A firm that equips hospitals needs a hospital cart transport robot. Pharmacy staff fill a locked medicine cart, and the robot takes it along public corridors to a ward. It leaves the cart on a fixed station there and fetches it later. Nurses now push these loads by hand over long distances.

The robot shares 900 mm passages with patients, beds and visitors, and must turn round in them. It drives in both directions. Surfaces are wiped daily with wet disinfectant, and no liquid may run down inside. Only people with a key may open the load. If the robot stops in a doorway with an emergency stop pressed, one person must be able to push it clear. The cart must not fall off when someone pulls at it.

This is a middle-priced product. It must cost less to keep than the porters' hours it saves, and the hospital's own technician must be able to change the battery and wheels.

| Item | Target or limit |
|---|---|
| Payload | 250 kg, centre up to 800 mm above the floor |
| Load space | at least 200 litres |
| Size, with cart | at most 950 long, 750 wide, 1,650 mm high |
| Mass, empty, with cart | at most 180 kg |
| Speed, laden | at least 1.0 m/s |
| Ramps | 1:12, start, stop and hold |
| Door sills | 10 mm, square edged |
| Running time | 10 h, recharged within 4 h |
| Ward station | two level blades, 5 mm thick, tops 434 mm above the floor, 380 mm apart inside |
| Charging dock | two sprung contacts, 48 mm apart, 27 mm high when free |
| Protection of people | detection to PL d in both directions of travel; an emergency stop on each side |
| Volume | 50 a year |

# The design

**What the floor asks**

I size the drive at the mass limits: 180 kg of robot and 250 kg of load, 430 kg. A 1:12 ramp with 2 % rolling resistance takes 430 × 9.81 × 0.103 = 434 N. Starting at 0.5 m/s² adds 215 N. On two 150 mm wheels that is 16 N·m each when climbing and 24 N·m when starting.

Turning in a 900 mm passage decides the wheel plan. With one steered drive wheel and a fixed axle near the rear, the far corners of a body this size sweep a circle of about 1.6 m. Two driven wheels at mid-length turn the robot on the spot, and its rounded corners sweep about 1.03 m. That still doesn't fit a 900 mm passage, so the robot turns round at junctions and otherwise drives either way without turning. Whether the buyer accepts that is still open.

Mid-length drive wheels need castors at both ends, and six wheels on a rigid frame lose grip in any dip. Sprung drive wheels are the usual cure. At a wet-floor friction of 0.3 they would need 434 / 0.3 = 1,450 N of spring force, which leaves only about 320 N of the empty robot's 1,770 N for its four castors. So each drive wheel shares a rocker with a rear castor, and its load grows with the payload. The rockers swing 3° each way on a pivot 150 mm behind the axle.

A light spring on each rocker's nose helps. It is 3.5 mm wire, ten coils, squeezed from 122 to 80 mm, and gives about 225 N. Laden and driving forward, leverage puts about 1,060 N on the tyres, the springs 600 N and the rockers' own weight 190 N. That is just under half of the 3,830 N that robot and load weigh on my budget of 140 kg; in reverse it is about 44 %. The ramp then asks a friction of 0.103 / 0.44 = 0.23.

The pivot is also the line about which the frame tips back. With the load 800 mm up, about 425 N·m holds the front down against 205 kg·m of mass times height, so the front castors lift at about 2.1 m/s². The drives stop at 1.2 and the brakes alone at about 1.9.

**Wheel and rocker**

Each gearmotor is a bought 400 W unit with a 20:1 planetary gearbox: 23 N·m rated, 46 N·m peak, 150 rpm. The gearbox shouldn't carry the robot, so the wheel has its own shaft in two sealed 6005 bearings. They sit inside the hollow hub, 13 mm from the middle of the tyre. The 8 × 7 × 25 key sees 46,000 / 12.5 = 3,680 N on 75 mm², or 49 MPa.

The rocker is an 8 mm laser-cut web with a welded boss and bronze bushes. Both rockers turn on one 20 mm C45 shaft through the frame. Each pivot carries up to about 1,060 N, in reverse, 28 mm outside its seat: 29,700 N·mm on 785 mm³ is 38 MPa against a yield of about 300, which leaves room for shocks.

**Setting the cart on the blades**

The blades occupy 429 to 434 mm. The cart therefore has to ride higher than that on the way in and be lowered onto them. I give the deck a 60 mm stroke, from 365 to 425 mm. The cart's bumper frame has its underside 13 mm above the deck, so the 5 mm blades pass between them with 4 mm above and 4 mm below. When the deck goes down, the bumper stays on the blades and the cart hangs 15 mm clear of the deck's pins.

The lift raises payload, cabinet and deck, about 299 kg or 2.93 kN. A scissor lift would fit the height, but with its arms at 10° it needs 2.93 / tan 10° = 16.6 kN along the floor. Four Tr16 × 3 screws linked by one toothed belt carry the load directly. At 39 % efficiency they ask 2,930 × 0.003 / (2π × 0.39) = 3.6 N·m together, and the 200 W gearmotor gives 6. Their lead angle is under 4°, so they lock themselves and a broken belt drops nothing. Four ground posts in ball bushes take the side loads. The cart's rails run straight above the screws.

The cart's rails rest on the deck, and two pins with cones centre it from 10 mm off. Two hooks lie over pins in the cart while the deck is down. Fixed posts push them shut, and they fall open in the first 25 mm of lift, so far without an actuator or a wire.

The deck's folded aprons are 103 mm deep and still reach the bottom of the ledge at full lift, so no finger gets under them. Their corners are welded shut, and a rubber lip in the ledge wipes them.

**Seeing people from just above the floor**

The cart changes place, so the sensors belong to the base. A slot between 50 and 86 mm runs round it. Two safety scanners look out at the front and one at the rear; a smaller scanner only navigates. From 1.2 m/s on the level the robot stops in 0.60 m plus 0.16 m of delay, inside a 1.0 m field. The wheels shade most of each flank, so pressure-sensitive edges wrap both ends and run along the sides, except for 230 mm beside each drive wheel.

**Energy and wiring**

I estimate a mean draw of 140 W, which is 1.4 kWh in ten hours. Lead-acid used to half its charge would weigh about 80 kg. A 24 V, 60 Ah lithium iron phosphate pack holds 1.44 kWh and weighs 14 kg. At 20 A, with the electronics off, it charges in three hours plus the taper. The charging pads are 22 mm above the floor, so they press the dock's contacts down by 5 mm.

Power units stand on the right-hand shelf, control units on the left. The wheel drives sit on the floor pan near the rocker pivot, where the motor leads flex least. A relay on the battery's auxiliary port frees the wheel brakes, so the robot can be pushed with a stop latched.

**Making fifty a year**

No mould pays at this volume. The frame is S235, laser cut, folded and MIG welded. The top plate's seats for screws, guides and gearmotor are bored in one set-up, so the screws stay parallel. The hood's walls are 2 mm aluminium sheet with rolled corners. The cabinet is 1.5 and 2 mm aluminium, folded and riveted, to keep mass off the top. The corner blocks are printed.

The frame comes first, then the rockers from the sides, and castors and skirt from below. Electrics follow, then the lift as a bench-built unit, the hood, the deck and last the cabinet, set on the raised deck. The battery slides out through the front hatch. With the robot raised, a drive wheel comes off after a side panel, one skirt link and the wheel's end screw.

**Check against the brief**

- Payload: met by calculation for the lift, the wheel drives and the rocker shaft. Floor and shelves are to be tested with a third of it each. Heavy goods must stand low: with both shelves 143 mm higher, three full levels of equal weight would put the centre at about 890 mm. Where the shelves are, and with a label that limits each level to 83 kg, it lies at about 793 mm. But the lowest level is only 167 mm high, with 111 mm between the lips to load it through, and goods lighter than about 2 kg per litre fill it before it weighs 83 kg, which raises the centre and keeps the whole load under 250 kg. For such goods the payload is missed, and shelf heights and load limits must be worked out from what the buyer carries. With 7 mm to spare, the centre of filled carts is to be checked.
- Load space: met, about 235 litres.
- Size: met. It is 857 long, 658 wide over the stop buttons and 1,460 high, or 1,520 with the deck up.
- Mass: to be weighed. The 140 kg is an estimate and leaves 40 kg to the limit.
- Speed: met, 150 rpm × π × 0.15 m = 1.18 m/s, but missed at 0.8 m/s when reversing down a ramp. Either the buyer agrees to that, or the safety controller must allow 1.0 m/s there with a field longer than 1.0 m, as that stop takes 0.96 m.
- Ramp: starting and holding are met on a dry floor, stopping is to be tested there and is missed on a wet one. The brakes hold 2 × 26 / 0.075 = 693 N against 350 N. Starting at 430 kg and 0.5 m/s² would use slightly more than rated torque and ask a friction of up to 649 / (0.44 × 4,220) = 0.35, against 0.3 on a wet floor. On a slope, which the computer's tilt sensor reports, the drives therefore start at 0.25 m/s². That asks 542 / 1,857 = 0.29, so close that it is to be tried wet. A stop at 1.2 m/s² while reversing downhill tips the load like 1.2 + 0.8 = 2.0 m/s² on the level, too close to the 2.1 at which the front castors lift. There the drives stop at 0.6 m/s², which tips like 1.4, and from at most 0.8 m/s, which takes 0.64 m of the 1.0 m field. The safety controller, which drops the brakes when a stop is too slow, accepts this one only from that speed or less and with that field on. Forward downhill, 1.2 m/s² takes 430 × (1.2 + 0.82 − 0.20) = 783 N and a friction of 783 / (0.47 × 4,220) = 0.39, or more as the load leans forward. So a gentler stop, with its speed and field, must be worked out for that direction too. The brakes alone must be tried with a full cart.
- Sills: missed. A driven wheel on a square 10 mm edge needs a friction of at least tan 30° = 0.58 and may stall. At 5 mm it is 0.38, and a wet floor's 0.3 is enough for about 3 mm. Higher sills need a bevel; will the buyer fit one?
- Running time: missed. The margin is 3 % with a new battery, and the electronics alone can draw 5.5 A, or 132 W, which leaves little of the mean for driving. The battery must grow with the measured draw, and the charging current with it: at 80 Ah, 20 A takes the whole 4 h before the taper. At the same length and height, 80 Ah would be about 307 mm wide, and the bearing blocks of the lift's screws leave 262 mm. So the pack's shape and its tray have to be worked out.
- Recharge: missed if the electronics draw their full 5.5 A, as 60 / (20 − 5.5) = 4.1 h. They must draw less in the dock, or the charging current must rise. The taper is to be tested.
- Station: to be tested. The 4 mm gaps need a level floor. An upper limit switch that trips 3 mm before the lift's stop, as the lower one does, would leave only 1 mm under the bumper. It trips at about 59 mm, which leaves 3 mm there but only 1 mm before the stop, so the overrun is to be tried.
- Dock: met in height and spacing, with pads 22 mm up and 48 mm apart.
- Protection: scanners and edges are rated PL d; the whole chain is to be validated. The flanks rely on edges and low speed.
- Emergency stops: there is one on each side, but standing reach is missed, as at 282 mm one has to stoop. A post at the right rear, clear of the cart door's swing, must add a pair within standing reach, while the low ones stay for whoever stands in front; stations are then entered front first. The post's foot on the 37 mm wide ledge, its stiffness and its leads have to be worked out.
- Locked load: met against a casual hand, as both doors have key cylinders. Soft plugs alone would let the hinge pins be pulled out, so a slotted pin crosses each one, in a blind hole through which it can't be driven. Someone with a tool is to be tested. No wire reaches the cart, so the robot can't tell whether they are shut.
- Turning round in a 900 mm passage: missed. It needs about 1.03 m. Will turning at junctions do for the buyer?
- Liquid: missed. The lip closes the deck's edge, and elastic sealant fills the 0.75 mm gap round each locating pin, but the hooks' slots and the sensor's hole in the deck's top are open. Each slot needs a slit rubber lip level with the deck that still lets the hook swing, and the hole a clear window that doesn't throw the sensor's beam back. Both have to be worked out, and all of it tried wet. The 1.2 mm joints round the hatch and panels need seals.
- Disinfectant: not shown. Alcohol can craze the acrylic window and the ABS parts, so their materials must be matched to the hospital's agent.
- Pushing by hand: to be tested. The brakes let go, but the gearboxes turn along. In a doorway the release button on the rear ledge can't be reached from the front, which needs a second one.
- Cart held against a pull: missed while the deck is up. The hooks hold it while the deck is down, which is to be tested. With the deck up only the pins and its own weight hold it. So the hooks need an actuator that keeps them shut until the robot stands between the blades, and opens them before the deck goes down. Its place under the deck and its leads have to be worked out. On the station, too, only weight holds the cart, so a catch there must be agreed with the buyer. The changes that this list still asks for aren't in the model below, and they all hold up its release.
- Battery and wheels: met for the battery and the drive wheels, through the hatch and the side panels. The castors unscrew from below, with the robot raised, which is to be tested.
- Price and running cost: not costed. Both must be set against the porters' hours before release.

design.py (build123d, millimetres) builds the pieces and their assembly, and ends with product, the parts list, where each made piece names the folder of its shop programs. Part 1 of 5:

FILE: design.py
"""Hospital cart transport robot: a differential-drive base with a four-screw lift deck, carrying a riveted medicine cabinet."""

import math
from collections import namedtuple
from functools import cache

from build123d import *


SIDES = (-1, 1)  # left and right, or front and rear
CORNERS = [(sx, sy) for sy in SIDES for sx in SIDES]
UP, DOWN, LEFT, RIGHT, FRONT, REAR = (0, 0, 1), (0, 0, -1), (-1, 0, 0), (1, 0, 0), (0, -1, 0), (0, 1, 0)
ON_BASE = (Align.CENTER, Align.CENTER, Align.MIN)
HANGING = (Align.CENTER, Align.CENTER, Align.MAX)

# Fasteners and fits
CLEARANCE = {3: 3.4, 4: 4.5, 5: 5.5, 6: 6.6, 8: 9, 10: 11}
PITCH = {3: 0.5, 4: 0.7, 5: 0.8, 6: 1, 8: 1.25, 10: 1.5, 12: 1, 16: 1, 19: 1, 22: 1}
TAP_DRILL = {3: 2.5, 4: 3.3, 5: 4.2, 6: 5, 8: 6.8, 10: 8.5, 12: 11}
CAP_HEAD = {3: 5.5, 4: 7, 5: 8.5, 6: 10, 8: 13, 10: 16}
BUTTON_HEAD = {3: 5.7, 4: 7.6, 5: 9.5, 6: 10.5, 8: 14}
CAP_KEY = {3: 2.5, 4: 3, 5: 4, 6: 5, 8: 6, 10: 8}
FLAT_KEY = {3: 2, 4: 2.5, 5: 3, 6: 4, 8: 5}
COUNTERSINK = 2.24  # ISO 10642 head over thread
LEAD_IN = 0.5
RIVET_D, RIVET_HOLE = 4, 4.2
STANDOFF_D, STANDOFF_H = 4.2, 10
END_WASHER_D, END_WASHER_T, END_THREAD = 28, 6, 16
BUTTON_COUNTERBORE, FLOATING_HOLE = {5: (11, 3), 8: (16, 4.6)}, {5: 6, 8: 10}

# Body
WIDTH, LENGTH, CORNER_R = 630, 825, 45
CORNER_X, CORNER_Y = WIDTH / 2 - CORNER_R, LENGTH / 2 - CORNER_R
GROUND_GAP, SKIRT_TOP, BODY_BOTTOM, BODY_TOP = 30, 50, 86, 328
SKIRT_T, EDGE_DEPTH, EDGE_R = 4, 20, 7
EDGE_PROUD = (5, 16)  # beyond the hood's flanks and ends: 11 beyond the hatch hinges, against 9 to stop from the creep speed
EDGE_LEAD_AT, FRONT_LEAD_AT, EDGE_LEAD_Z, EDGE_LEAD_HOLE, EDGE_RAIL_HOLE, EDGE_PLUG_HOLE = (-275, 351), (256, -321), 36, 10, 5, 14
SKIRT_W, SKIRT_L, SKIRT_R = WIDTH + 2 * (EDGE_PROUD[0] - EDGE_DEPTH), LENGTH + 2 * (EDGE_PROUD[1] - EDGE_DEPTH), 30
WHEEL_GATE, LINK_L, LINK_EDGE_R, LINK_SCREW_PITCH = 160, 230, 2, 196  # the skirt parts beside each drive wheel
SKIRT_OPENING, SKIRT_OPENING_FRONT, SKIRT_NOTCH_Y, SKIRT_LEAD_Y, SKIRT_LEAD_HOLE = (578, 488), -185, 360, -297, 22
SKIRT_SCREWS = [(x, -326) for x in (-184, -78, 78, 184)]
REAR_SKIRT_SCREWS = [(s * x, y) for x, y in ((78, 326), (140, 374)) for s in SIDES]
SKIRT_BAR_T, SKIRT_BAR_INNER, SKIRT_RAIL = 5, 310, (10, 15)
SKIRT_RAIL_R, SKIRT_RAIL_Z = SKIRT_R - SKIRT_RAIL[0] / 2, SKIRT_TOP - SKIRT_T - SKIRT_RAIL[1] / 2
SKIRT_BAR_Z = SKIRT_TOP - SKIRT_T - SKIRT_BAR_T
SLOT_POST, SLOT_POST_AT, SLOT_POST_TURN, SLOT_POST_PITCH = (30, 10, BODY_BOTTOM - SKIRT_TOP + SKIRT_T), (250, -342), 30, 16
SLOT_POST_WINDOW, REAR_POST_AT = (36, 11.8, 3.5), (283, 325)
SHELL_T, SEAM_Y = 2, 150
LEDGE_T, LEDGE_EDGE_R = 6, 5
SHELL_H = BODY_TOP - LEDGE_T - BODY_BOTTOM
BLOCK_SIZE, BLOCK_R, BLOCK_H = 49, 35, 31
BLOCK_SEAT, BLOCK_SLEEVE_D, BLOCK_SLEEVE_HEAD = 14, 8, (10.5, 1)
DOWEL_D, DOWEL_L, DOWEL_AT = 3, 12, (21, -4)
COLUMN_OFFSET, COLUMN_D = 14, 16  # from the centre of the corner, along x and y
HATCH_W, HATCH_H, HATCH_Z, HATCH_GAP, HATCH_SWING = 525, 130, 177, 1.2, 150
HATCH_STOP = (120, 12, 20)
REAR_PANEL, REAR_PANEL_Z, REAR_PANEL_SCREWS, PANEL_SEAT = (500, 150), 185, (482, 110), (30, 170, 8)
SIDE_PANEL, SIDE_PANEL_LIP, SIDE_SCREW_RIM, SIDE_SEAT_Z = (652, 159), (580, 12), 9, 177
SIDE_SEAT_Y, TOP_SEAT_Z = SIDE_PANEL[0] / 2 - SIDE_SCREW_RIM, BODY_BOTTOM + SIDE_PANEL[1] - SIDE_SCREW_RIM
HINGE_X, HINGE_L, HINGE_D, HINGE_LEAF_T, HINGE_STUD_PITCH, HINGE_STUD_Z = 152, 37, 7, 1.5, 22, 13
HINGE_Y, HINGE_Z = -LENGTH / 2 - 1.5, HATCH_Z - HATCH_H / 2
LOCK_Z, LOCK_D, LOCK_FLATS, LOCK_DEPTH, LOCK_SQUARE, CAM_REACH, CAM_T = 224, 16, 14, 14.5, 7, 30, 2
POD_X, POD_Z, POD_TILT, POD_WALL = 212, 193, 20, 2.5
SCOOP_TOP_W, SCOOP_BOTTOM_W, SCOOP_ABOVE, SCOOP_BELOW = 72, 52, 31, 13
RANGE_WINDOW, RANGE_DEPTH = (48, 19), 14
PANEL_W, PANEL_H, PANEL_Z, PANEL_DEPTH, PANEL_SCREW_PITCH = 158, 33, 299, 11, 164
PANEL_LAMPS = (-63, -40, -17, 6, 29, 56)
SONAR_Z, SONAR_PITCH, SONAR_D, SONAR_HOLE, SONAR_NECK, SONAR_BODY = 250, 22, 13.3, 13.5, 2.75, (42, 16, 10)
STOP_Y, STOP_Z, STOP_HOLE, STOP_CAP_D, STOP_DEPTH, STOP_TRAVEL = 260, 282, 22.3, 29, 28, 3  # IEC 60947-5-1 hole
BUTTON_XS, BUTTON_Y, BUTTON_D, BUTTON_DEPTH, BUTTON_TRAVEL = (-225, -185, -145), 392.5, 19, 32, 2  # reset, on/off and brake release, on the rear ledge
GRIP_W, GRIP_H, GRIP_DEPTH, GRIP_Z = 130, 36, 20, 282
SCANNER_Y, SCANNER_BODY, SCANNER_HEAD_D, SCANNER_HOLES, SCANNER_FOOT_T = -355, (50, 50, 31), 40, (66, 36), 3
# Safety scanners: two deep in the front of the slot, each covering what the small head shades from the other, and one at the rear
GUARD_BODY, GUARD_HOOD, GUARD_HOLES, GUARD_SEAT, GUARD_X, GUARD_REAR_Y = (107, 103, 36), (86, 70, 44), (92, 60), 2.5, 56, 353
GUARD_SILL_HOLE, GUARD_SKIRT_HOLE = 88, 80

# Frame
FRAME_T, WALL_T, SILL_T, PLATE_T = 3, 4, 5, 8
WALL_X, WALL_FRONT, WALL_REAR, WALL_TOP, BAY_FRONT, BAY_REAR = 171, -340, 358, 220, -150, 228
WALL_OUT = WALL_X + WALL_T
FLOOR_Z, SILL_Z = GROUND_GAP + WALL_T, BODY_BOTTOM + SILL_T
TAIL_W, TAIL_FLANGE_W, TAIL_END, FLOOR_WINDOW = 200, 110, 300, (296, 84)
SILL_INNER_Y, SILL_NOTCH_W, REAR_ARCH_Y, REAR_ARCH_Z, MOTOR_WINDOW = 305, 100, 340, 126, (92, 88)
GROMMET_YS, GROMMET_Z, GROMMET_HOLE = (-305, 195, 295), 188, 32
SHELF_Z, SHELF_OUT, SHELF_FRONT, POWER_SHELF_REAR, CONTROL_SHELF_REAR = 164, 308, -295, 352, 298
SHELF_TOP = SHELF_Z + WALL_T
PAD, PAD_YS, PAD_THREAD = (25, 25, 40), (255, 150), 20  # a pad carries the top plate on either side of each lead screw
PAD_X = WALL_X - PAD[0] / 2
BATTERY, BATTERY_BOX, BATTERY_Y, BATTERY_Z = (230, 460, 92), (60, 44, 52), -50, 124
BATTERY_FRONT = BATTERY_Y - BATTERY[1] / 2
TRAY_W, TRAY_FRONT, TRAY_REAR, TRAY_H, TRAY_NOTCH = 243, -382, 187, 28, (90, 60)
CROSS_BAR, CROSS_BAR_YS = 20, (-130, 80)
RETAINER, RETAINER_PITCH, RETAINER_HOLE = (200, 30), 170, 19
WELD_NUT, WELD_NUT_HOLE = (5, 10, 4), 7.1  # DIN 929 M5: its pilot, 7 d11, enters the hole

# Running gear
WHEEL_D, WHEEL_W, TRACK, HUB_D = 150, 50, 500, 100
AXLE_Z = WHEEL_D / 2
PIVOT_Y, PIVOT_Z, PIVOT_D, ROCKER_X, ROCKER_SWING, ROCKER_TOP = 150, 95, 20, 203, 3, 138
ROCKER_IN, ROCKER_OUT = ROCKER_X - PLATE_T / 2, ROCKER_X + PLATE_T / 2
BOSS_D, BOSS_L, BUSH_D, BUSH_FLANGE_T = 40, 49, 26, 3
SEAT_STEPS, SET_SCREW_AT = [(40, 22), (30, WALL_T)], 7
AXLE_TUBE_D, AXLE_TUBE_BORE, AXLE_TUBE_L = 30, 22, 2 * (WALL_X - SEAT_STEPS[0][1])
ROCKER_SHAFT_D, ROCKER_SHAFT_L = PIVOT_D - 0.05, 462
BUFFER_D, BUFFER_H, BUFFER_ARM, LUG, LUG_Z = 20, 10, 105, (45, 30), 154
# Each spring presses its rocker's nose down with 226 N: the tyres carry 72 % of the empty robot, and of the laden one 47 % forward and 44 % in reverse.
SPRING_WIRE, SPRING_D, SPRING_COILS, SPRING_FREE, SPRING_FITTED = 3.5, 34, 10, 122, 80
SPRING_X, SPRING_Y, SPRING_Z, SPRING_LUG_W, SPRING_GUIDE = 237, -105, SHELF_Z - SPRING_FITTED, 38, (8, 26, 6)
Castor = namedtuple("Castor", "y height d width race plate holes sweep")
FRONT_CASTOR = Castor(y=-235, height=121, d=100, width=32, race=64, plate=(100, 80), holes=(80, 60), sweep=85)
REAR_CASTOR = Castor(y=300, height=102, d=75, width=24, race=52, plate=(78, 66), holes=(60, 46), sweep=74)
CASTOR_TRAIL, CASTOR_PLATE_T, CASTOR_PAD_RIM, BEAM_LAP = 30, 4, 3, 25
GEAR_SQUARE, GEAR_PILOT, GEAR_CIRCLE, GEAR_SHAFT, GEAR_KEY, GEARBOX_L = 60, 50, 70, 14, 5, 78  # 60 mm servo flange
DRIVE_MOTOR_L, LIFT_MOTOR_L, GEAR_SHAFT_L, GEAR_KEY_L, GLAND_REACH = 118, 98, 30, 22, 38
BRAKE_GLAND_DEPTH = GEARBOX_L + DRIVE_MOTOR_L - 29
WHEEL_BEARING, WHEEL_BEARING_LAND = (25, 47, 12), 32  # 6005-2RS
HOUSING_STEPS = [(GEAR_PILOT - 0.01, 4), (84, 8), (58, 40)]
HOUSING_BORES = [(40, 22), (WHEEL_BEARING[1], 30)]
BEARING_X = ROCKER_X + HOUSING_BORES[0][1]
SPACER_X = BEARING_X + 2 * WHEEL_BEARING[2]
CIRCLIP_X, CIRCLIP_GROOVE = SPACER_X + 0.1, (49.5, 1.85)  # DIN 472, with 4 mm of edge margin
SPACER, SPACER_BORE = (31, 8), 25.2
WHEEL_SHAFT_STEPS = [(30, HOUSING_BORES[0][1]), (25.01, 2 * WHEEL_BEARING[2]), (24.98, 33.5)]
COUPLING_SCREW_AT, SOCKET_KEYWAY, GEAR_KEY_REACH, HUB_KEY_REACH = 16, 21, 9.3, 15.8  # DIN 6885
SOCKET_RELIEF_D, SOCKET_RELIEF_W = 20, 6  # at the keyway's end: run-out for the broach, its chips and the grinding wheel
WHEEL_SHAFT_SOCKET, WHEEL_KEY, WHEEL_KEY_X, WHEEL_KEY_DEPTH = 28, (8, 7, 25), 257.5, 4  # DIN 6885 B: 49 MPa at the peak torque
HUB_STEPS, HUB_BORES, HUB_WASHER = [(HUB_D, WHEEL_W), (50, 8)], [(76, 32), (WHEEL_BEARING[0], 26)], (36, 5)

# Lift
STROKE, SCREW_LEAD, SCREW_X, SCREW_Y = 60, 3, 150, 200  # Tr16 x 3 locks itself, so the load stays up if the belt fails
TOP_PLATE, TOP_PLATE_Y = (364, 640, 5), -15
TOP_Z = WALL_TOP + TOP_PLATE[2]
THRUST_BEARING, BLOCK_SEAT_D = (12, 28, 8), 38  # 7001-2RS
BLOCK_STEPS, BLOCK_BORES, BLOCK_CIRCLE = [(BLOCK_SEAT_D - 0.05, 15), (62, 4.9)], [(24, 4), (THRUST_BEARING[1], 15.9)], 50
KEEPER_D, KEEPER_T, KEEPER_NIP = 68, 5, 0.1  # the bearings stand proud, so that the keeper clamps them
BLOCK_TOP = TOP_Z + BLOCK_STEPS[1][1] + KEEPER_NIP
PULLEY_TEETH, PULLEY_D, PULLEY_H, BELT_W, BELT_T, BELT_Z = 24, 37, 26, 15, 2.2, 238.5  # HTD 5M
SCREW_HUB, MOTOR_HUB = (18, 6), (28, 12)
PULLEY_KEY, PULLEY_KEY_DEPTH, PULLEY_KEY_Z = (4, 14), 2.5, 15  # DIN 6885
LIFT_MOTOR_Y, IDLER_X, IDLER_Y, IDLER = 265, 52, 236, (12, 32, 16)
IDLER_STEPS, IDLER_WASHER = [(17, 13), (11.98, 15.5)], (6.4, 17, 3)  # DIN 7349
NUT_TOP, NUT_CIRCLE, NUT_BODY_D, NUT_FLANGE_D, SLEEVE_D, SLEEVE_BORE, SLEEVE_THREAD = 301, 38, 28, 48, 50, 25, 12  # the flange of DIN 69051, size 16
GUIDE_X, GUIDE_Y, GUIDE_BUSH_H, GUIDE_FLANGE_T, GUIDE_PILOT_L = 140, 110, 70, 6, 6
GUIDE_STEPS = [(15.98, 133), (24, 65)]
LIFT_PLATE = (510, 690, 8)
LIMIT_X, LIMIT_Y, LIMIT_LEADS, LIMIT_SENSOR_L, FLAG_X, FLAG_H, FLAG_T = -20, -270, (3, 1), 36, -6, 100, 1.5  # the upper lead is short, to keep the bumper 3 above a station's blades
LIMIT_RELEASE = 4  # a sensor lets go of the flag when its edge is this far past the axis
BRACKET_W, BRACKET_FOOT, BRACKET_HOLE, BRACKET_PITCH = 44, 28, 19, 30

# Deck
PAYLOAD = 250  # kg
DECK_W, DECK_L, DECK_TOP, DECK_T = 550, 745, 365, 2
DECK_GAP, APRON_H = 3, DECK_TOP - BODY_TOP + STROKE + LEDGE_T  # the aprons never leave the ledge, so that no finger gets under them
LIFT_Z = DECK_TOP - DECK_T - LIFT_PLATE[2]
LIMIT_ZS = [LIFT_Z - FLAG_H + lift for lift in (LIMIT_LEADS[0], STROKE - LIMIT_LEADS[1] - LIMIT_RELEASE)]  # each switches before its end of the stroke
DECK_BAR, DECK_BAR_X, DECK_BAR_YS = (20, DECK_L - 2 * DECK_T - 0.6, 25), 92.5, (-310, 0, 310)
DECK_SCREW_Z = LIFT_Z - DECK_BAR[2] / 2
PRESENCE_X, PRESENCE_Z, PRESENCE_PITCH, PRESENCE_BODY, PRESENCE_BEAM_Y = -134, 352, 21, (32, 32, 18), -344
PIN_D, PIN_H, PIN_CONE, PIN_Y = 23.5, 43, 16, 250  # the cones centre a carrier that stands 10 off, before the hooks reach it
PIN_PROFILE = [(PIN_D / 2, 0), (PIN_D / 2, PIN_H - PIN_CONE), (2, PIN_H)]
PIN_HOLE, PIN_THREAD = 25, 10
DECK_TOP_SCREW_Y, DECK_CORNER = 356, 2 * DECK_T
SEAL_H, SEAL_BACK, SEAL_LIP, SEAL_LEAN, SEAL_NIP = 5, 1, 0.6, 33, 0.2
# Two hooks hold the carrier on the lowered deck. Posts on the frame push their tails up; they fall open within the first 25 of the stroke
HOOK_HUB_D, HOOK_SHANK, HOOK_THROAT, HOOK_NOSE, HOOK_PLAY, HOOK_SWING = 23, 14, 6.5, (7, 10), 1, 25
HOOK_TOE, HOOK_TOE_D, HOOK_PIVOT_STEPS, HOOK_SLOT = (60, -7.5), 16, [(20, 3), (12, PLATE_T + 0.4)], (10, 41)
HOOK_X, TRIP_ARM, TRIP_THREAD = DECK_BAR_X - (DECK_BAR[0] + HOOK_PIVOT_STEPS[1][1]) / 2, 56, 14
TRIP_POST_L = DECK_SCREW_Z + HOOK_TOE[1] - HOOK_TOE_D / 2 - BUFFER_H - TOP_Z
LATCH_PIN, LATCH_PIN_Z = (8, 45), 9

# Carrier frame and cabinet
# Hand-over: the robot drives, lift up, between a station's two blades (5 thick, tops 434 above the floor, 380 apart), which pass in the 13 between deck and bumper.
# The deck goes down and leaves the bumper on them, 15 above the pins. The station belongs to the building
BUMPER_W, BUMPER_L, BUMPER_SECTION, BUMPER_R, BUMPER_EDGE_R = 446, 700, (12, 32), 36, 3
DENT_FLAT, DENT_ANGLE, DENT_RAMP = 104, 25, 20
RAIL, RAIL_X, CROSS_TUBE, CROSS_TUBE_YS, TUBE_WALL = (40, 25), SCREW_X, (30, 20), (-280, 0, 280), 2
RAIL_L, CROSS_TUBE_L = BUMPER_L - 2 * BUMPER_SECTION[0], BUMPER_W - 2 * BUMPER_SECTION[0]
STAY_X, STAY = 115, (12, (RAIL_L - CROSS_TUBE[0]) / 2 - CROSS_TUBE_YS[-1], CROSS_TUBE[1])
ANCHOR, ANCHOR_X, ANCHOR_THREAD = (30, 30, RAIL[1] + CROSS_TUBE[1]), 101, 20
ANCHOR_Y, ANCHOR_WASHER = CROSS_TUBE_YS[-1] - (CROSS_TUBE[0] + ANCHOR[1]) / 2, (8.4, 16, 1.6)
CABINET_Z, CABINET_TOP, CABINET_L, CABINET_T = DECK_TOP + RAIL[1] + CROSS_TUBE[1], 1460, 640, 1.5
DOOR_X, BACK_X, END_WALL_EDGE = -212, 182, -207
ROOF_LIP, ROOF_RIVET_Z = 24, 1446
ROOF_RIVET_XS, BACK_RIVET_YS, FLOOR_RIVET_XS = (-170, -85, 0, 85, 170), (-200, 0, 200), (-170, 80)
STRIP_T, STRIP_RIVET_XS = 3, (-198, -168)
STRIP_RIVET_ZS = [424 + 143 * row for row in range(8)]
SHELF_ROWS, SHELF_T, SHELF_LIP = (0, 1, 3), 2, 30  # rivet rows that carry the floor and two shelves, low enough to keep the load's centre under 800
SHELF_RIVET = STRIP_RIVET_ZS[0] - CABINET_Z
TAB_L, TAB_W, TAB_GAP, TAB_RIVET_YS = 32, 23, 0.1, (-300, 300)
DOOR_BOTTOM, DOOR_H, DOOR_W, DOOR_DEPTH, DOOR_GAP = 414, 1018, 312.5, 30, 2.5
STILE, STILE_L, STILE_Y, HEADER_L = (50, 25), DOOR_H - 8, 31, 620  # a tube stiffens each door's free edge, and a header under the roof backs its top
DOOR_Y = DOOR_GAP + DOOR_W / 2
KNUCKLE_D, KNUCKLE_BORE, KNUCKLE_OFFSET, KNUCKLE_GAP, HINGE_PIN_D, HINGE_PLUG_L = 16, 8.3, 6, 3, 8, 12
HINGE_PIN_L = DOOR_H - 2 * HINGE_PLUG_L - 0.5
HINGE_DOWEL_Z, HINGE_DOWEL_SINK = 40, 1.5  # a slotted pin crosses each hinge pin, in a blind hole through which it can't be driven
KNUCKLE_X, KNUCKLE_Y = DOOR_X - KNUCKLE_OFFSET, CABINET_L / 2 + KNUCKLE_OFFSET
LEAF_ZS, LEAF_L, LEAF_W, LEAF_RIVET_AT, LEAF_RIVET_ZS = (630, 1220), 104, 60, 45, (-42, -14, 14, 42)
LATCH_Y, LATCH_Z, LEVER_L = 40, 812, 120
CAM_FLAT, CAM_WING, CAM_RAMP, DOOR_CAM_T, DOOR_CAM_REACH, LATCH_DEPTH = 18, 13, 15, 3, 36, DOOR_DEPTH + SHELF_T + 0.5
CAM_TAIL_R, CAM_TIP_R = 3, 10  # the round tips pass each other when both levers turn
CATCH_X, CATCH_Z, CATCH_D, CATCH_H = -73, 1098, 20, 10
STRIKE_Y, STRIKE_D, STRIKE_T, CATCH_STUD = KNUCKLE_Y - (CATCH_X - KNUCKLE_X), 24, 2 * KNUCKLE_OFFSET - CATCH_H, 8
HANDLE_X, HANDLE_Z, HANDLE_W, HANDLE_T, HANDLE_L, HANDLE_GRIP, HANDLE_RISE, HANDLE_SCREWS = 162, 1241, 25, 6, 372, 256, 24, 344
HANDLE_BACKING_T = 12  # a tapped bar inside the wall ties both feet together

# Electrics
UNIT_X, UNIT_DEPTH, UNIT_FOOT_T, UNIT_EAR = 210, 52, 4, 8
BREAKER, CONVERTER, CONTACTOR, FUSE_BLOCK = (54, 85), (80, 100), (50, 70), (70, 42)  # length and height
SAFETY, COMPUTER, RADIO, SPEAKER = (90, 90), (140, 100), (80, 75), (52, 30)
SERVO, ANTENNA, RELAY_BOX, RELAY_BOX_AT = (70, 84, 30), (100, 24, 5), (26, 48, 30), (208, -323)
BREAKER_Y, CONVERTER_Y, CONTACTOR_YS, SAFETY_Y, COMPUTER_Y, RADIO_Y = -225, -125, (-25, 62), -65, 85, 242
FUSE_BLOCK_AT, LIFT_SERVO_AT, WHEEL_SERVO_AT, SPEAKER_AT = (262, 178), (268, 292), (88, 226), (75, -270)
MAIN_BOARD, MAIN_BOARD_AT, MAIN_BOARD_HOLES = (70, 150), (-217, -210), (60, 140)
CORNER_BOARD, CORNER_BOARD_AT, CORNER_BOARD_PITCH, LAMP_XS = (96, 36), (218, -380), 86, (-27, -9, 9, 27)
INDICATOR_BOARD, BOARD_T, BOARD_R = (174, 33), 1.6, 2
# The dock's sprung contacts stand 27 high: they pass 3 under the safety edge, and the shoe's ramps press them down by 5.
CHARGE_PLATE, CHARGE_PITCH, CHARGE_Y, CHARGE_PAD_Z, CHARGE_PAD_W, CHARGE_RAMP = (130, 80), 112, -355, 22, 36, (22, 8)
TRUNK_X, TIE_MOUNT = 291, (19, 19, 5)
# Cable tie bridges: x, y and the angle from x at which the cable crosses
CONTROL_TIES = [(-TRUNK_X, y, 90) for y in (-258, -115, 28, 150, 258)]
POWER_TIES = [(TRUNK_X, y, 90) for y in (-135, -47, 41)]
COIL_TIES = [(264, y, 90) for y in (-255, -165, -75, 15)]
SCANNER_TIES = [(s * 130, -350, 0) for s in SIDES]
REAR_TIES, FLOOR_TIES = [(-130, 364, 0)], [(85, -95, 0)]
LINK_TIES = [(x, -394, 0) for x in (-110, 0, 110)]
TOP_TIES = [(x, -322, 0) for x in (-145, 0, 145)]


# ---------------------------------------------------------------- places and patterns


def facing(origin, z_dir, x_dir=None):
    return Location(Plane(origin=origin, z_dir=z_dir, x_dir=x_dir))


def grid(dx, dy, x=0, y=0):
    return [(x + sx * dx / 2, y + sy * dy / 2) for sx, sy in CORNERS]


def bolt_circle(d, start=45):
    return [(d / 2 * math.cos(math.radians(start + 90 * k)), d / 2 * math.sin(math.radians(start + 90 * k))) for k in range(4)]


def pair(pitch):
    return [(s * pitch / 2, 0) for s in SIDES]


def spread(places, points, z=0):
    """A pattern of points, repeated at each place."""
    return [place * Pos(x, y, z) for place in places for x, y in points]


def plan(places):
    return [(place.position.X, place.position.Y) for place in places]


def lifted(places, z):
    return [place * Pos(0, 0, z) for place in places]


def flipped(places):
    return [place * Rot(180, 0, 0) for place in places]


def standing(points, z):
    return [Pos(x, y, z) for x, y in points]


def both_ends(places):
    return [Rot(0, 0, turn) * place for turn in (0, 180) for place in places]


def on_axle(x, y=0, z=AXLE_Z):
    """Left and right on an axle, z outward and x to the rear."""
    return [facing((s * x, y, z), (s, 0, 0), REAR) for s in SIDES]


def on_front(x, z, depth=0):
    return facing((x, -LENGTH / 2 + depth, z), FRONT, RIGHT)


def on_rear(x, z, depth=0):
    return Rot(0, 0, 180) * on_front(-x, z, depth)


def on_sides(y, z, depth=0):
    """On the left wall at y, and on the right wall at -y."""
    return both_ends([facing((-WIDTH / 2 + depth, y, z), LEFT, FRONT)])


def on_flanks(points, depth=0):
    return [on_sides(y, z, depth)[k] for k in range(2) for y, z in points]


def on_cabinet_ends(points, proud=0):
    return [facing((x, s * (CABINET_L / 2 + proud), z), (0, s, 0), UP) for s in SIDES for x, z in points]


def ears(length):
    return [(0, s * (length / 2 + UNIT_EAR)) for s in SIDES]


def castor_points(castor):
    return [(s * ROCKER_X, castor.y) for s in SIDES]


SCREW_POINTS, GUIDE_POINTS = grid(2 * SCREW_X, 2 * SCREW_Y), grid(2 * GUIDE_X, 2 * GUIDE_Y)
PAD_POINTS = [point for y in PAD_YS for point in grid(2 * PAD_X, 2 * y)]
SPRING_POINTS, ANCHOR_POINTS = [(s * SPRING_X, SPRING_Y) for s in SIDES], grid(2 * ANCHOR_X, 2 * ANCHOR_Y)
HOOK_PLACES = both_ends([facing((HOOK_X, -ANCHOR_Y, DECK_SCREW_Z), RIGHT, REAR)])
TRIP_POINTS = plan(spread(HOOK_PLACES, [(TRIP_ARM, 0)]))
SIDE_SCREW_POINTS = grid(2 * SIDE_SEAT_Y, REAR_PANEL_SCREWS[1], 0, SIDE_SEAT_Z) + [(y, TOP_SEAT_Z) for y, _ in pair(REAR_PANEL_SCREWS[1])]
BUTTON_POINTS = [(x, BUTTON_Y) for x in BUTTON_XS]
GUARD_PLACES = [*standing([(s * GUARD_X, FRONT_CASTOR.y) for s in SIDES], FRONT_CASTOR.height - PLATE_T), Pos(0, GUARD_REAR_Y, SILL_Z + GUARD_BODY[2]) * Rot(0, 0, 180)]
BEAM_POINTS = plan(spread(standing(pair(2 * GUARD_X), 0), grid(*GUARD_HOLES)))
REAR_GUARD_POINTS = grid(*GUARD_HOLES, 0, GUARD_REAR_Y)
LINK_THREAD_PLACES = [facing((s * SKIRT_W / 2, -LINK_SCREW_PITCH / 2, 0), (s, 0, 0)) for s in SIDES]
LINK_HOLE_PLACES = [facing((EDGE_DEPTH, y, SKIRT_RAIL_Z - GROUND_GAP), RIGHT) for y, _ in pair(LINK_SCREW_PITCH)]
LATCH_PIN_PLACE = facing((ANCHOR[0] / 2, 0, LATCH_PIN_Z), RIGHT)
HOOK_THREAD_PLACE = facing((-DECK_BAR[0] / 2, -ANCHOR_Y, 0), LEFT)
STILE_LOCK_PLACE = Pos(LATCH_Y - STILE_Y, LATCH_Z - DOOR_BOTTOM - DOOR_H / 2, STILE[1])
DECK_TOP_POINTS = [(0, s * DECK_TOP_SCREW_Y) for s in SIDES]
COLUMN_POINTS = grid(2 * (CORNER_X + COLUMN_OFFSET), 2 * (CORNER_Y + COLUMN_OFFSET))
BUFFER_POINTS = grid(2 * ROCKER_X, 2 * BUFFER_ARM, 0, PIVOT_Y)
IDLER_POINTS = [(s * IDLER_X, IDLER_Y) for s in SIDES]
PIN_POINTS = [(s * RAIL_X, s * PIN_Y) for s in SIDES]
BAR_POINTS = [(s * DECK_BAR_X, y) for s in SIDES for y in DECK_BAR_YS]
CORNER_PLACES = [Pos(sx * CORNER_X, sy * CORNER_Y) * Rot(0, 0, turn) for (sx, sy), turn in zip(CORNERS, (180, 270, 90, 0))]
DOWEL_POINTS = plan(spread(CORNER_PLACES, [DOWEL_AT]))
BRACKET_POINTS = [(LIMIT_X - BRACKET_HOLE, LIMIT_Y + s * BRACKET_PITCH / 2) for s in SIDES]
FLAG_POINTS = [(FLAG_X + BRACKET_HOLE, LIMIT_Y + s * BRACKET_PITCH / 2) for s in SIDES]
RETAINER_POINTS = [(s * RETAINER_PITCH / 2, BATTERY_FRONT - RETAINER_HOLE) for s in SIDES]
SONAR_PLACES = [corner * Rot(0, 0, 45) * facing((CORNER_R, 0, SONAR_Z), RIGHT, UP) for corner in CORNER_PLACES]
SLOT_POST_PLACES = [Pos(s * SLOT_POST_AT[0], SLOT_POST_AT[1]) * Rot(0, 0, s * SLOT_POST_TURN) for s in SIDES]
SLOT_POST_PLACES += [Pos(s * REAR_POST_AT[0], REAR_POST_AT[1]) * Rot(0, 0, 90) for s in SIDES]
SLOT_POST_POINTS = plan(spread(SLOT_POST_PLACES, pair(SLOT_POST_PITCH)))
CORNER_BOARD_PLACES = [Pos(s * CORNER_BOARD_AT[0], CORNER_BOARD_AT[1]) * Rot(0, 0, 90 - 90 * s) for s in SIDES]
CORNER_BOARD_POINTS = plan(spread(CORNER_BOARD_PLACES, pair(CORNER_BOARD_PITCH)))
MAIN_BOARD_POINTS = grid(*MAIN_BOARD_HOLES, *MAIN_BOARD_AT)
SCANNER_POINTS = grid(*SCANNER_HOLES, 0, SCANNER_Y)
HINGE_STUD_XS = [s * HINGE_X + k * HINGE_STUD_PITCH / 2 for s in SIDES for k in SIDES]
LOCK_PLACES = [on_front(0, LOCK_Z), *[facing((DOOR_X, s * LATCH_Y, LATCH_Z), LEFT, FRONT) for s in SIDES]]
BREAKER_PLACE, CONVERTER_PLACE, *CONTACTOR_PLACES = standing([(UNIT_X, y) for y in (BREAKER_Y, CONVERTER_Y, *CONTACTOR_YS)], SHELF_TOP)
SAFETY_PLACE, COMPUTER_PLACE, RADIO_PLACE = [Pos(-UNIT_X, y, SHELF_TOP) * Rot(0, 0, 180) for y in (SAFETY_Y, COMPUTER_Y, RADIO_Y)]
FUSE_BLOCK_PLACE = Pos(*FUSE_BLOCK_AT, SHELF_TOP)
SPEAKER_PLACE = Pos(*SPEAKER_AT, TOP_Z) * Rot(0, 0, -90)
SERVO_PLACES = [Pos(s * WHEEL_SERVO_AT[0], WHEEL_SERVO_AT[1], FLOOR_Z) * Rot(0, 0, -90) for s in SIDES]
SERVO_PLACES += [Pos(*LIFT_SERVO_AT, SHELF_TOP) * Rot(0, 0, 180)]
COUPLING_SCREW_PLACE = facing((-WHEEL_SHAFT_STEPS[0][0] / 2, 0, COUPLING_SCREW_AT), LEFT)
PULLEY_SCREW_PLACE = facing((0, MOTOR_HUB[0] / 2, 0), REAR)
RELAY_BOX_PLACE = Pos(*RELAY_BOX_AT, SILL_Z) * Rot(0, 0, -90)
ANTENNA_PLACE = on_sides(0, GRIP_Z, SHELL_T + GRIP_DEPTH + POD_WALL)[0]
SCANNER_PLACE = Pos(0, SCANNER_Y, SILL_Z)
POD_PLACES = [on_front(s * POD_X, POD_Z, SHELL_T) for s in SIDES]
LIFT_MOTOR_PLACE = Pos(0, LIFT_MOTOR_Y, WALL_TOP)
CHARGE_PLACE = Pos(0, CHARGE_Y, SKIRT_BAR_Z)
RAIL_HOLE_PLACE = facing((SKIRT_W / 2, -EDGE_LEAD_AT[1], EDGE_LEAD_Z - SKIRT_RAIL_Z), RIGHT)
PRESENCE_PLACE = facing((PRESENCE_X, DECK_T - DECK_L / 2, PRESENCE_Z), FRONT, RIGHT)
TIE_MOUNT_PLACES = [
    *[facing((x, TRAY_REAR, BATTERY_Z + 14), REAR, LEFT) for x in (100, -10)], facing((-238, 188, SHELF_TOP), UP, RIGHT),
    facing((205, 235, SHELF_TOP), UP, REAR), facing((-160, -300, LIFT_Z), DOWN, (-1, 1, 0)), facing((-212, -240, LIFT_Z), DOWN, REAR),
    *[facing((WALL_X, y, 148), LEFT, FRONT) for y in (-150, -260)], facing((60, -303, BATTERY_Z - FRAME_T), DOWN, RIGHT),
    facing((-112, BAY_FRONT, 98), FRONT, RIGHT), facing((-WALL_X, -215, 150), RIGHT, FRONT), facing((0, 390, SILL_Z + GUARD_BODY[2]), UP, RIGHT),
]
GROMMET_POINTS = [*[(-WALL_OUT, y) for y in GROMMET_YS[:2]], *[(WALL_X, y) for y in GROMMET_YS]]
POWER_FEET = [
    *spread([BREAKER_PLACE], ears(BREAKER[0])),
    *spread([CONVERTER_PLACE], ears(CONVERTER[0])),
    *spread(CONTACTOR_PLACES, ears(CONTACTOR[0])),
    *spread([FUSE_BLOCK_PLACE], ears(FUSE_BLOCK[0])),
    *spread(SERVO_PLACES[2:], ears(SERVO[1])),
]
CONTROL_FEET = [*spread([SAFETY_PLACE], ears(SAFETY[0])), *spread([COMPUTER_PLACE], ears(COMPUTER[0])), *spread([RADIO_PLACE], ears(RADIO[0]))]
FLOOR_FEET = spread(SERVO_PLACES[:2], ears(SERVO[1]))
RELAY_BOX_FEET = spread([RELAY_BOX_PLACE], ears(RELAY_BOX[0]))
SPEAKER_FEET = spread([SPEAKER_PLACE], ears(SPEAKER[0]))


# ---------------------------------------------------------------- shared sketches and features


def stepped(steps, inside=False):
    """(radius, z) along steps of (diameter, length) from z = 0, with a lead-in on each edge that stands out."""
    points, z, way = [], 0, -1 if inside else 1
    for k, (d, length) in enumerate(steps):
        r = d / 2
        free_below = k == 0 or way * (d - steps[k - 1][0]) > 2 * LEAD_IN
        free_above = k == len(steps) - 1 or way * (d - steps[k + 1][0]) > 2 * LEAD_IN
        points += [(r - way * LEAD_IN, z), (r, z + LEAD_IN)] if free_below else [(r, z)]
        z += length
        points += [(r, z - LEAD_IN), (r - way * LEAD_IN, z)] if free_above else [(r, z)]
    return points


def half_section(points):
    with BuildSketch(Plane.XZ) as section:
        with BuildLine():
            Polyline(*points, close=True)
        make_face()
    return section.sketch


def turned_section(steps, bores=None):
    outside = stepped(steps)
    inside = stepped(bores, inside=True) if bores else [(0, 0), (0, outside[-1][1])]
    return half_section(outside + inside[::-1])


def flange_section(at, out, height, t):
    """A flange of inner radius t whose outer face stands at a point of the sheet z = 0 to t; with a negative height both hang below z = 0."""
    way = math.copysign(1, height)
    plane = Plane(origin=(*at, 0), x_dir=out, z_dir=Vector(out).cross(Vector(0, 0, way)))
    with BuildSketch(plane) as section:
        with Locations((-2 * t, 2 * t)):
            Circle(2 * t)
            Circle(t, mode=Mode.SUBTRACT)
            Rectangle(2 * t, 2 * t, align=(Align.MIN, Align.MAX), mode=Mode.INTERSECT)
        with Locations((0, 2 * t)):
            Rectangle(t, abs(height) - 2 * t, align=(Align.MAX, Align.MIN))
    return section.sketch


def fold(at, out, length, height, t):
    extrude(flange_section(at, out, height, t), amount=length / 2, both=True)


def fold_tray(width, length, height, t, x=0):
    """A sheet with all four edges folded, by its outside sizes."""
    with Locations((x, 0)):
        Box(width - 4 * t, length - 4 * t, t, align=ON_BASE if height > 0 else HANGING)
    for s in SIDES:
        fold((x + s * width / 2, 0), (s, 0, 0), length - 4 * t, height, t)
        fold((x, s * length / 2), (0, s, 0), width - 4 * t, height, t)


def drill(places, d, depth=None):
    with Locations(*places):
        Hole(d / 2, depth)


def countersink(places, thread):
    with Locations(*places):
        CounterSinkHole(CLEARANCE[thread] / 2, COUNTERSINK * thread / 2, counter_sink_angle=90)


def counterbore(places, thread):
    d, depth = BUTTON_COUNTERBORE[thread]
    with Locations(*places):
        CounterBoreHole(FLOATING_HOLE[thread] / 2, d / 2, depth)


def tap_blind(places, thread, depth):
    """A blind thread, drilled three pitches deeper."""
    drill(places, thread, depth)
    drill(places, TAP_DRILL[thread], depth + 3 * PITCH[thread])


def cut_tie_bridges(ties):
    """Two slots for a cable tie, one on each side of the cable."""
    with Locations(*spread([Pos(x, y) * Rot(0, 0, angle + 90) for x, y, angle in ties], pair(12))):
        Box(6, 8, 20, mode=Mode.SUBTRACT)


def cut_lock_hole(at, turn=0):
    """Its two flats keep the lock from turning."""
    with BuildSketch() as hole:
        with Locations(at):
            Circle(LOCK_D / 2 + 0.2)
            Rectangle(LOCK_FLATS + 0.4, 2 * LOCK_D, rotation=turn, mode=Mode.INTERSECT)
    extrude(hole.sketch, amount=SHELL_T, both=True, mode=Mode.SUBTRACT)


def cut_keyway(width, reach, z0, z1):
    with Locations((reach / 2, 0, z0)):
        Box(reach, width, z1 - z0, align=ON_BASE, mode=Mode.SUBTRACT)


def cut_hook_slots(grow):
    """An open hook leans on the end of its slot in the lift plate."""
    swing, (width, length) = math.radians(HOOK_SWING), HOOK_SLOT
    end = (HOOK_THROAT + HOOK_SHANK) / math.cos(swing) + (DECK_BAR[2] / 2 + LIFT_PLATE[2]) * math.tan(swing)
    with BuildSketch() as slots:
        with Locations(*plan(spread(HOOK_PLACES, [(end - length / 2, 0)]))):
            RectangleRounded(width + grow, length + 2 * grow, 1)
    extrude(slots.sketch, amount=LIFT_PLATE[2], both=True, mode=Mode.SUBTRACT)


def key_outline(width, length, radius, z):
    """A round-ended key along z, on the +x side of a shaft."""
    with BuildSketch(Plane.YZ.offset(radius)) as outline:
        with Locations((0, z)):
            SlotOverall(length, width, rotation=90)
    return outline.sketch


def scoop_outline(grow=0, z=0):
    top, bottom = SCOOP_TOP_W / 2 + grow, SCOOP_BOTTOM_W / 2 + grow
    with BuildSketch(Plane.XY.offset(z)) as outline:
        Polygon((-bottom, -SCOOP_BELOW - grow), (bottom, -SCOOP_BELOW - grow), (top, SCOOP_ABOVE + grow), (-top, SCOOP_ABOVE + grow), align=None)
        fillet(outline.vertices(), 8 + grow)
    return outline.sketch


def belt_outline(grow):
    """What the belt's toothed side encloses, grown outward. It wraps the pulleys and passes inside the two idlers."""
    pulley, idler = PULLEY_D / 2 + grow, -(IDLER[1] / 2 + BELT_T - grow)
    wheels = [(SCREW_POINTS[k], pulley) for k in (2, 0, 1, 3)] + [(IDLER_POINTS[1], idler), ((0, LIFT_MOTOR_Y), pulley), (IDLER_POINTS[0], idler)]
    spans = []
    for (a, ra), (b, rb) in zip(wheels, wheels[1:] + wheels[:1]):
        between = Vector(b) - Vector(a)
        outward = between.normalized().rotate(Axis.Z, -math.degrees(math.acos((ra - rb) / between.length)))
        spans.append((Vector(a) + outward * ra, Vector(b) + outward * rb))
    with BuildSketch() as outline:
        with BuildLine():
            for (start, end), (following, _) in zip(spans, spans[1:] + spans[:1]):
                Line(start, end)
                TangentArc(end, following, tangent=end - start)
        make_face()
    return outline.sketch


# ---------------------------------------------------------------- welded frame


@cache
def make_floor_pan():
    """The gearmotors dip into its window as the rockers swing. Its tail passes between the rear castors, and props the rear sill."""
    t = WALL_T
    half = [(WALL_X, BAY_FRONT + 2 * t), (WALL_X, BAY_REAR), (TAIL_W / 2, TAIL_END - 2 * t)]
    with BuildPart() as pan:
        with BuildSketch():
            Polygon(*half, *[(-x, y) for x, y in half[::-1]], align=None)
            RectangleRounded(*FLOOR_WINDOW, 10, mode=Mode.SUBTRACT)
        extrude(amount=t)
        fold((0, BAY_FRONT), FRONT, 2 * WALL_X, BATTERY_Z - FRAME_T - GROUND_GAP - 2, t)
        fold((0, TAIL_END), REAR, TAIL_FLANGE_W, SILL_Z - GROUND_GAP, t)
        drill(plan(FLOOR_FEET), 4)
        cut_tie_bridges(FLOOR_TIES)
    return pan.part


@cache
def make_side_wall():
    """x runs to the rear, and y up from the ground."""
    front_arch = FRONT_CASTOR.height + PLATE_T
    with BuildPart() as wall:
        with BuildSketch() as outline:
            Polygon(
                (WALL_FRONT, WALL_TOP), (WALL_FRONT, SILL_Z), (-SILL_INNER_Y, SILL_Z), (-SILL_INNER_Y, front_arch), (BAY_FRONT, front_arch), (BAY_FRONT, GROUND_GAP),
                (BAY_REAR, GROUND_GAP), (BAY_REAR, REAR_ARCH_Z), (REAR_ARCH_Y, REAR_ARCH_Z), (REAR_ARCH_Y, SILL_Z), (WALL_REAR, SILL_Z), (WALL_REAR, WALL_TOP),
                align=None,
            )
            fillet(outline.vertices().filter_by_position(Axis.Y, REAR_ARCH_Z, front_arch), 12)
            with Locations((0, GROUND_GAP)):
                RectangleRounded(MOTOR_WINDOW[0], 2 * MOTOR_WINDOW[1], 10, mode=Mode.SUBTRACT)
        extrude(amount=WALL_T)
        drill([(PIVOT_Y, PIVOT_Z)], SEAT_STEPS[1][0] + 0.3)
        drill([(y, GROMMET_Z) for y in GROMMET_YS], GROMMET_HOLE)
    return wall.part

def side_shelf_outline(side, rear):
    with BuildSketch() as outline:
        with Locations((side * (WALL_OUT + SHELF_OUT) / 2, (SHELF_FRONT + rear) / 2)):
            Rectangle(SHELF_OUT - WALL_OUT, rear - SHELF_FRONT)
        fillet(outline.vertices().group_by(Axis.X)[side > 0], 10)
    return outline.sketch


@cache
def make_power_shelf():
    with BuildPart() as shelf:
        extrude(side_shelf_outline(1, POWER_SHELF_REAR), amount=WALL_T)
        with Locations((SHELF_OUT, CONTROL_SHELF_REAR)):  # a seat of the side panel passes here as the hood is lowered
            Box(10, LENGTH, 2 * WALL_T, align=(Align.CENTER, Align.MIN, Align.CENTER), mode=Mode.SUBTRACT)
        drill(plan(POWER_FEET), 4)
        cut_tie_bridges(POWER_TIES + COIL_TIES)
    return shelf.part


@cache
def make_control_shelf():
    with BuildPart() as shelf:
        extrude(side_shelf_outline(-1, CONTROL_SHELF_REAR), amount=WALL_T)
        drill(plan(CONTROL_FEET), 4)
        drill(MAIN_BOARD_POINTS, STANDOFF_D)
        cut_tie_bridges(CONTROL_TIES)
    return shelf.part


def castor_pad(castor, lap=0):
    width, length = (size + 2 * CASTOR_PAD_RIM for size in castor.plate)
    with BuildPart() as pad:
        with BuildSketch():
            with Locations((-lap / 2, 0)):
                RectangleRounded(width + lap, length, 8)
        extrude(amount=PLATE_T)
        drill(grid(*castor.holes), 8)
    return pad.part


@cache
def make_front_castor_pad():
    return castor_pad(FRONT_CASTOR, BEAM_LAP)


@cache
def make_castor_beam():
    """It passes under the battery and carries two safety scanners; the front castors' pads lap over its ends."""
    width, length = FRONT_CASTOR.plate
    with BuildPart() as beam:
        with BuildSketch():
            RectangleRounded(2 * (ROCKER_X - CASTOR_PAD_RIM) - width, length, 8)
        extrude(amount=PLATE_T)
        drill(BEAM_POINTS, 5)
    return beam.part


def box_tube(width, height, length):
    """Along y, lying on z = 0."""
    with BuildPart() as tube:
        with BuildSketch(Plane.XZ):
            with Locations((0, height / 2)):
                Rectangle(width, height)
                Rectangle(width - 2 * TUBE_WALL, height - 2 * TUBE_WALL, mode=Mode.SUBTRACT)
        extrude(amount=length / 2, both=True)
    return tube.part


@cache
def make_cross_bar():
    return box_tube(CROSS_BAR, CROSS_BAR, 2 * WALL_X)


@cache
def make_battery_shelf():
    """Its two runners carry the battery over the scanner to the hatch."""
    t = FRAME_T
    length = TRAY_REAR - 2 * t - TRAY_FRONT
    with BuildPart() as shelf:
        with Locations((0, TRAY_FRONT + length / 2)):
            Box(TRAY_W - 4 * t, length, t, align=ON_BASE)
        for s in SIDES:
            fold((s * TRAY_W / 2, TRAY_FRONT + length / 2), (s, 0, 0), length, TRAY_H, t)
        fold((0, TRAY_REAR), REAR, TRAY_W - 4 * t, TRAY_H, t)
        with BuildSketch():
            with Locations((0, TRAY_FRONT)):
                RectangleRounded(TRAY_NOTCH[0], 2 * TRAY_NOTCH[1], 6)
        extrude(amount=t, mode=Mode.SUBTRACT)
        drill(RETAINER_POINTS, WELD_NUT_HOLE)
    return shelf.part


def sill_blank(inner_y):
    """The ceiling of the scanner slot at one end. It carries a scanner, the lamps, two columns and the skirt."""
    inset = SHELL_T + 1.5
    with BuildPart() as sill:
        with BuildSketch():
            RectangleRounded(WIDTH - 2 * inset, LENGTH - 2 * inset, CORNER_R - inset)
            with Locations((0, -inner_y)):
                Rectangle(WIDTH, LENGTH, align=(Align.CENTER, Align.MAX), mode=Mode.INTERSECT)
            with Locations(*CORNER_BOARD_PLACES):
                SlotOverall(LAMP_XS[-1] - LAMP_XS[0] + 16, 16, mode=Mode.SUBTRACT)
        extrude(amount=SILL_T)
        drill(COLUMN_POINTS[:2], CLEARANCE[6])
        drill(CORNER_BOARD_POINTS, STANDOFF_D)
    return sill.part


@cache
def make_sill_plate():
    with BuildPart() as sill:
        add(sill_blank(SILL_INNER_Y))
        drill(SLOT_POST_POINTS[:4] + plan(RELAY_BOX_FEET), 4)
        drill([(0, SCANNER_Y)], SCANNER_HEAD_D + 1)
        drill(SCANNER_POINTS, 5)
        drill([FRONT_LEAD_AT], EDGE_PLUG_HOLE)
        cut_tie_bridges(SCANNER_TIES + LINK_TIES)
    return sill.part


@cache
def make_rear_sill_plate():
    """The rear castors' heads swing in its notches."""
    with BuildPart() as sill:
        add(sill_blank(TAIL_END), rotation=(0, 0, 180))
        with BuildSketch():
            with Locations(*castor_points(REAR_CASTOR)):
                RectangleRounded(SILL_NOTCH_W, 2 * (REAR_ARCH_Y - REAR_CASTOR.y), 10)
        extrude(amount=SILL_T, mode=Mode.SUBTRACT)
        drill(SLOT_POST_POINTS[4:], 4)
        drill(plan(GUARD_PLACES[2:]), GUARD_SILL_HOLE)
        drill(REAR_GUARD_POINTS, 5)
        drill([EDGE_LEAD_AT], EDGE_PLUG_HOLE)
        cut_tie_bridges(REAR_TIES + [(x, -y, angle) for x, y, angle in LINK_TIES if x])
    return sill.part


@cache
def make_corner_pad():
    with BuildPart() as pad:
        Box(*PAD, align=HANGING)
        tap_blind([(0, 0)], 10, PAD_THREAD)
    return pad.part


@cache
def make_stop_lug():
    with BuildPart() as lug:
        with BuildSketch() as outline:
            with Locations((WALL_OUT - ROCKER_X, 0)):
                Rectangle(*LUG, align=(Align.MIN, Align.CENTER))
            fillet(outline.vertices().group_by(Axis.X)[-1], 8)
        extrude(amount=PLATE_T)
        drill([(0, 0)], 6)
    return lug.part


@cache
def make_shaft_seat():
    (d, length), (_, spigot) = SEAT_STEPS
    with BuildPart() as seat:
        revolve(turned_section(SEAT_STEPS, [(PIVOT_D, length + spigot)]))
        drill([facing((d / 2, 0, SET_SCREW_AT), RIGHT)], 6, d / 2)
    return seat.part


@cache
def make_axle_tube():
    """It joins the two shaft seats, and takes the wheels' overhang off the walls."""
    with BuildPart() as tube:
        Cylinder(AXLE_TUBE_D / 2, AXLE_TUBE_L)
        Hole(AXLE_TUBE_BORE / 2)
    return tube.part


def angle_bracket(width, height, foot, t, foot_holes, foot_hole_d):
    """A web that hangs from y = 0, with a foot folded toward +z there."""
    with BuildPart() as bracket:
        with BuildSketch() as web:
            with Locations((0, -2 * t)):
                Rectangle(width, height - 2 * t, align=(Align.CENTER, Align.MAX))
            fillet(web.vertices().group_by(Axis.Y)[0], 3)
        extrude(amount=t)
        fold((0, 0), REAR, width, foot, t)
        drill([facing((x, 0, z), REAR) for x, z in foot_holes], foot_hole_d)
    return bracket.part


@cache
def make_battery_retainer():
    width, leg = RETAINER
    with BuildPart() as retainer:
        add(angle_bracket(width, leg, leg, FRAME_T, [(x, RETAINER_HOLE) for x, _ in RETAINER_POINTS], CLEARANCE[5]))
        drill([(x, -RETAINER_HOLE) for x, _ in RETAINER_POINTS], CLEARANCE[5])
    return retainer.part


# ---------------------------------------------------------------- rockers and wheels


@cache
def make_rocker_web():
    """The origin is on the wheel's axle; x runs to the rear and y up. The spring stands on its nose."""
    top, pivot, seat, lug, belly = ROCKER_TOP - AXLE_Z, PIVOT_Z - AXLE_Z, REAR_CASTOR.height + PLATE_T - AXLE_Z, SPRING_Z - AXLE_Z, -44
    nose, heel, tail = SPRING_Y - SPRING_LUG_W / 2 - 6, REAR_CASTOR.y - 62, REAR_CASTOR.y + REAR_CASTOR.plate[1] / 2 + CASTOR_PAD_RIM
    with BuildPart() as web:
        with BuildSketch() as outline:
            Polygon((nose, lug - 18), (-20, belly), (20, belly), (PIVOT_Y + 25, pivot - 35), (heel, seat), (tail, seat), (tail, top), (10, top), (nose, lug + 12), align=None)
            fillet(outline.vertices().sort_by_distance((tail, seat, 0))[1:], 16)
        extrude(amount=PLATE_T)
        drill([(0, 0)], GEAR_PILOT)
        drill([(PIVOT_Y, pivot)], BOSS_D + 0.3)
        drill(bolt_circle(GEAR_CIRCLE), CLEARANCE[5])
        drill(bolt_circle(GEAR_CIRCLE, 0), 6)
    return web.part


@cache
def make_castor_pad():
    return castor_pad(REAR_CASTOR)


@cache
def make_spring_lug():
    with BuildPart() as lug:
        with BuildSketch():
            Rectangle(SPRING_X - ROCKER_OUT, SPRING_LUG_W, align=(Align.MAX, Align.CENTER))
            Circle(SPRING_LUG_W / 2)
        extrude(amount=PLATE_T)
    return lug.part


@cache
def make_spring_guide():
    """Plug welded through its hole, one on the lug and one under the shelf."""
    hole, d, t = SPRING_GUIDE
    with BuildPart() as guide:
        Cylinder(d / 2, t, align=ON_BASE)
        drill([(0, 0)], hole)
    return guide.part


@cache
def make_rocker_spring():
    with BuildPart() as spring:
        Cylinder(SPRING_D / 2, SPRING_FITTED, align=ON_BASE)
        Hole(SPRING_D / 2 - SPRING_WIRE)
    return spring.part


@cache
def make_rocker_boss():
    with BuildPart() as boss:
        revolve(turned_section([(BOSS_D, BOSS_L)], [(BUSH_D, BOSS_L)]))
    return boss.part


@cache
def make_rocker_shaft():
    with BuildPart() as shaft:
        revolve(turned_section([(ROCKER_SHAFT_D, ROCKER_SHAFT_L)]))
        tap_blind([facing((0, 0, 0), DOWN), Pos(0, 0, ROCKER_SHAFT_L)], 8, END_THREAD)
    return shaft.part


@cache
def make_bearing_housing():
    with BuildPart() as housing:
        revolve(turned_section(HOUSING_STEPS, HOUSING_BORES))
        with Locations((0, 0, CIRCLIP_X - ROCKER_X)):
            Cylinder(CIRCLIP_GROOVE[0] / 2, CIRCLIP_GROOVE[1], align=ON_BASE, mode=Mode.SUBTRACT)
        drill(bolt_circle(GEAR_CIRCLE), CLEARANCE[5])
        drill(bolt_circle(GEAR_CIRCLE, 0), CLEARANCE[6])
        drill([COUPLING_SCREW_PLACE], CLEARANCE[5], 20)  # the key reaches the coupling's set screw through it
    return housing.part


@cache
def make_wheel_shaft():
    (key_w, _, key_l), end = WHEEL_KEY, sum(length for _, length in WHEEL_SHAFT_STEPS)
    with BuildPart() as shaft:
        revolve(turned_section(WHEEL_SHAFT_STEPS))
        drill([(0, 0)], GEAR_SHAFT, WHEEL_SHAFT_SOCKET)
        Cone(GEAR_SHAFT / 2 + LEAD_IN, GEAR_SHAFT / 2, LEAD_IN, align=ON_BASE, mode=Mode.SUBTRACT)
        drill([COUPLING_SCREW_PLACE], 5, GEAR_SHAFT)
        with Locations((0, 0, SOCKET_KEYWAY)):
            Cylinder(SOCKET_RELIEF_D / 2, SOCKET_RELIEF_W, align=ON_BASE, mode=Mode.SUBTRACT)
        cut_keyway(GEAR_KEY, GEAR_KEY_REACH, 0, SOCKET_KEYWAY)
        extrude(key_outline(key_w, 2 * key_l + key_w, WHEEL_BEARING[0] / 2 - WHEEL_KEY_DEPTH, end), amount=key_w, mode=Mode.SUBTRACT)  # it runs out at the end
        tap_blind([(0, 0, end)], 8, END_THREAD)
    return shaft.part


@cache
def make_wheel_spacer():
    with BuildPart() as spacer:
        revolve(turned_section([SPACER], [(SPACER_BORE, SPACER[1])]))
    return spacer.part


@cache
def make_end_washer():
    with BuildPart() as washer:
        Cylinder(END_WASHER_D / 2, END_WASHER_T, align=ON_BASE)
        drill([(0, 0)], CLEARANCE[8])
    return washer.part


@cache
def make_hub_washer():
    with BuildPart() as washer:
        Cylinder(HUB_WASHER[0] / 2, HUB_WASHER[1], align=ON_BASE)
        drill([(0, 0)], CLEARANCE[8])
    return washer.part
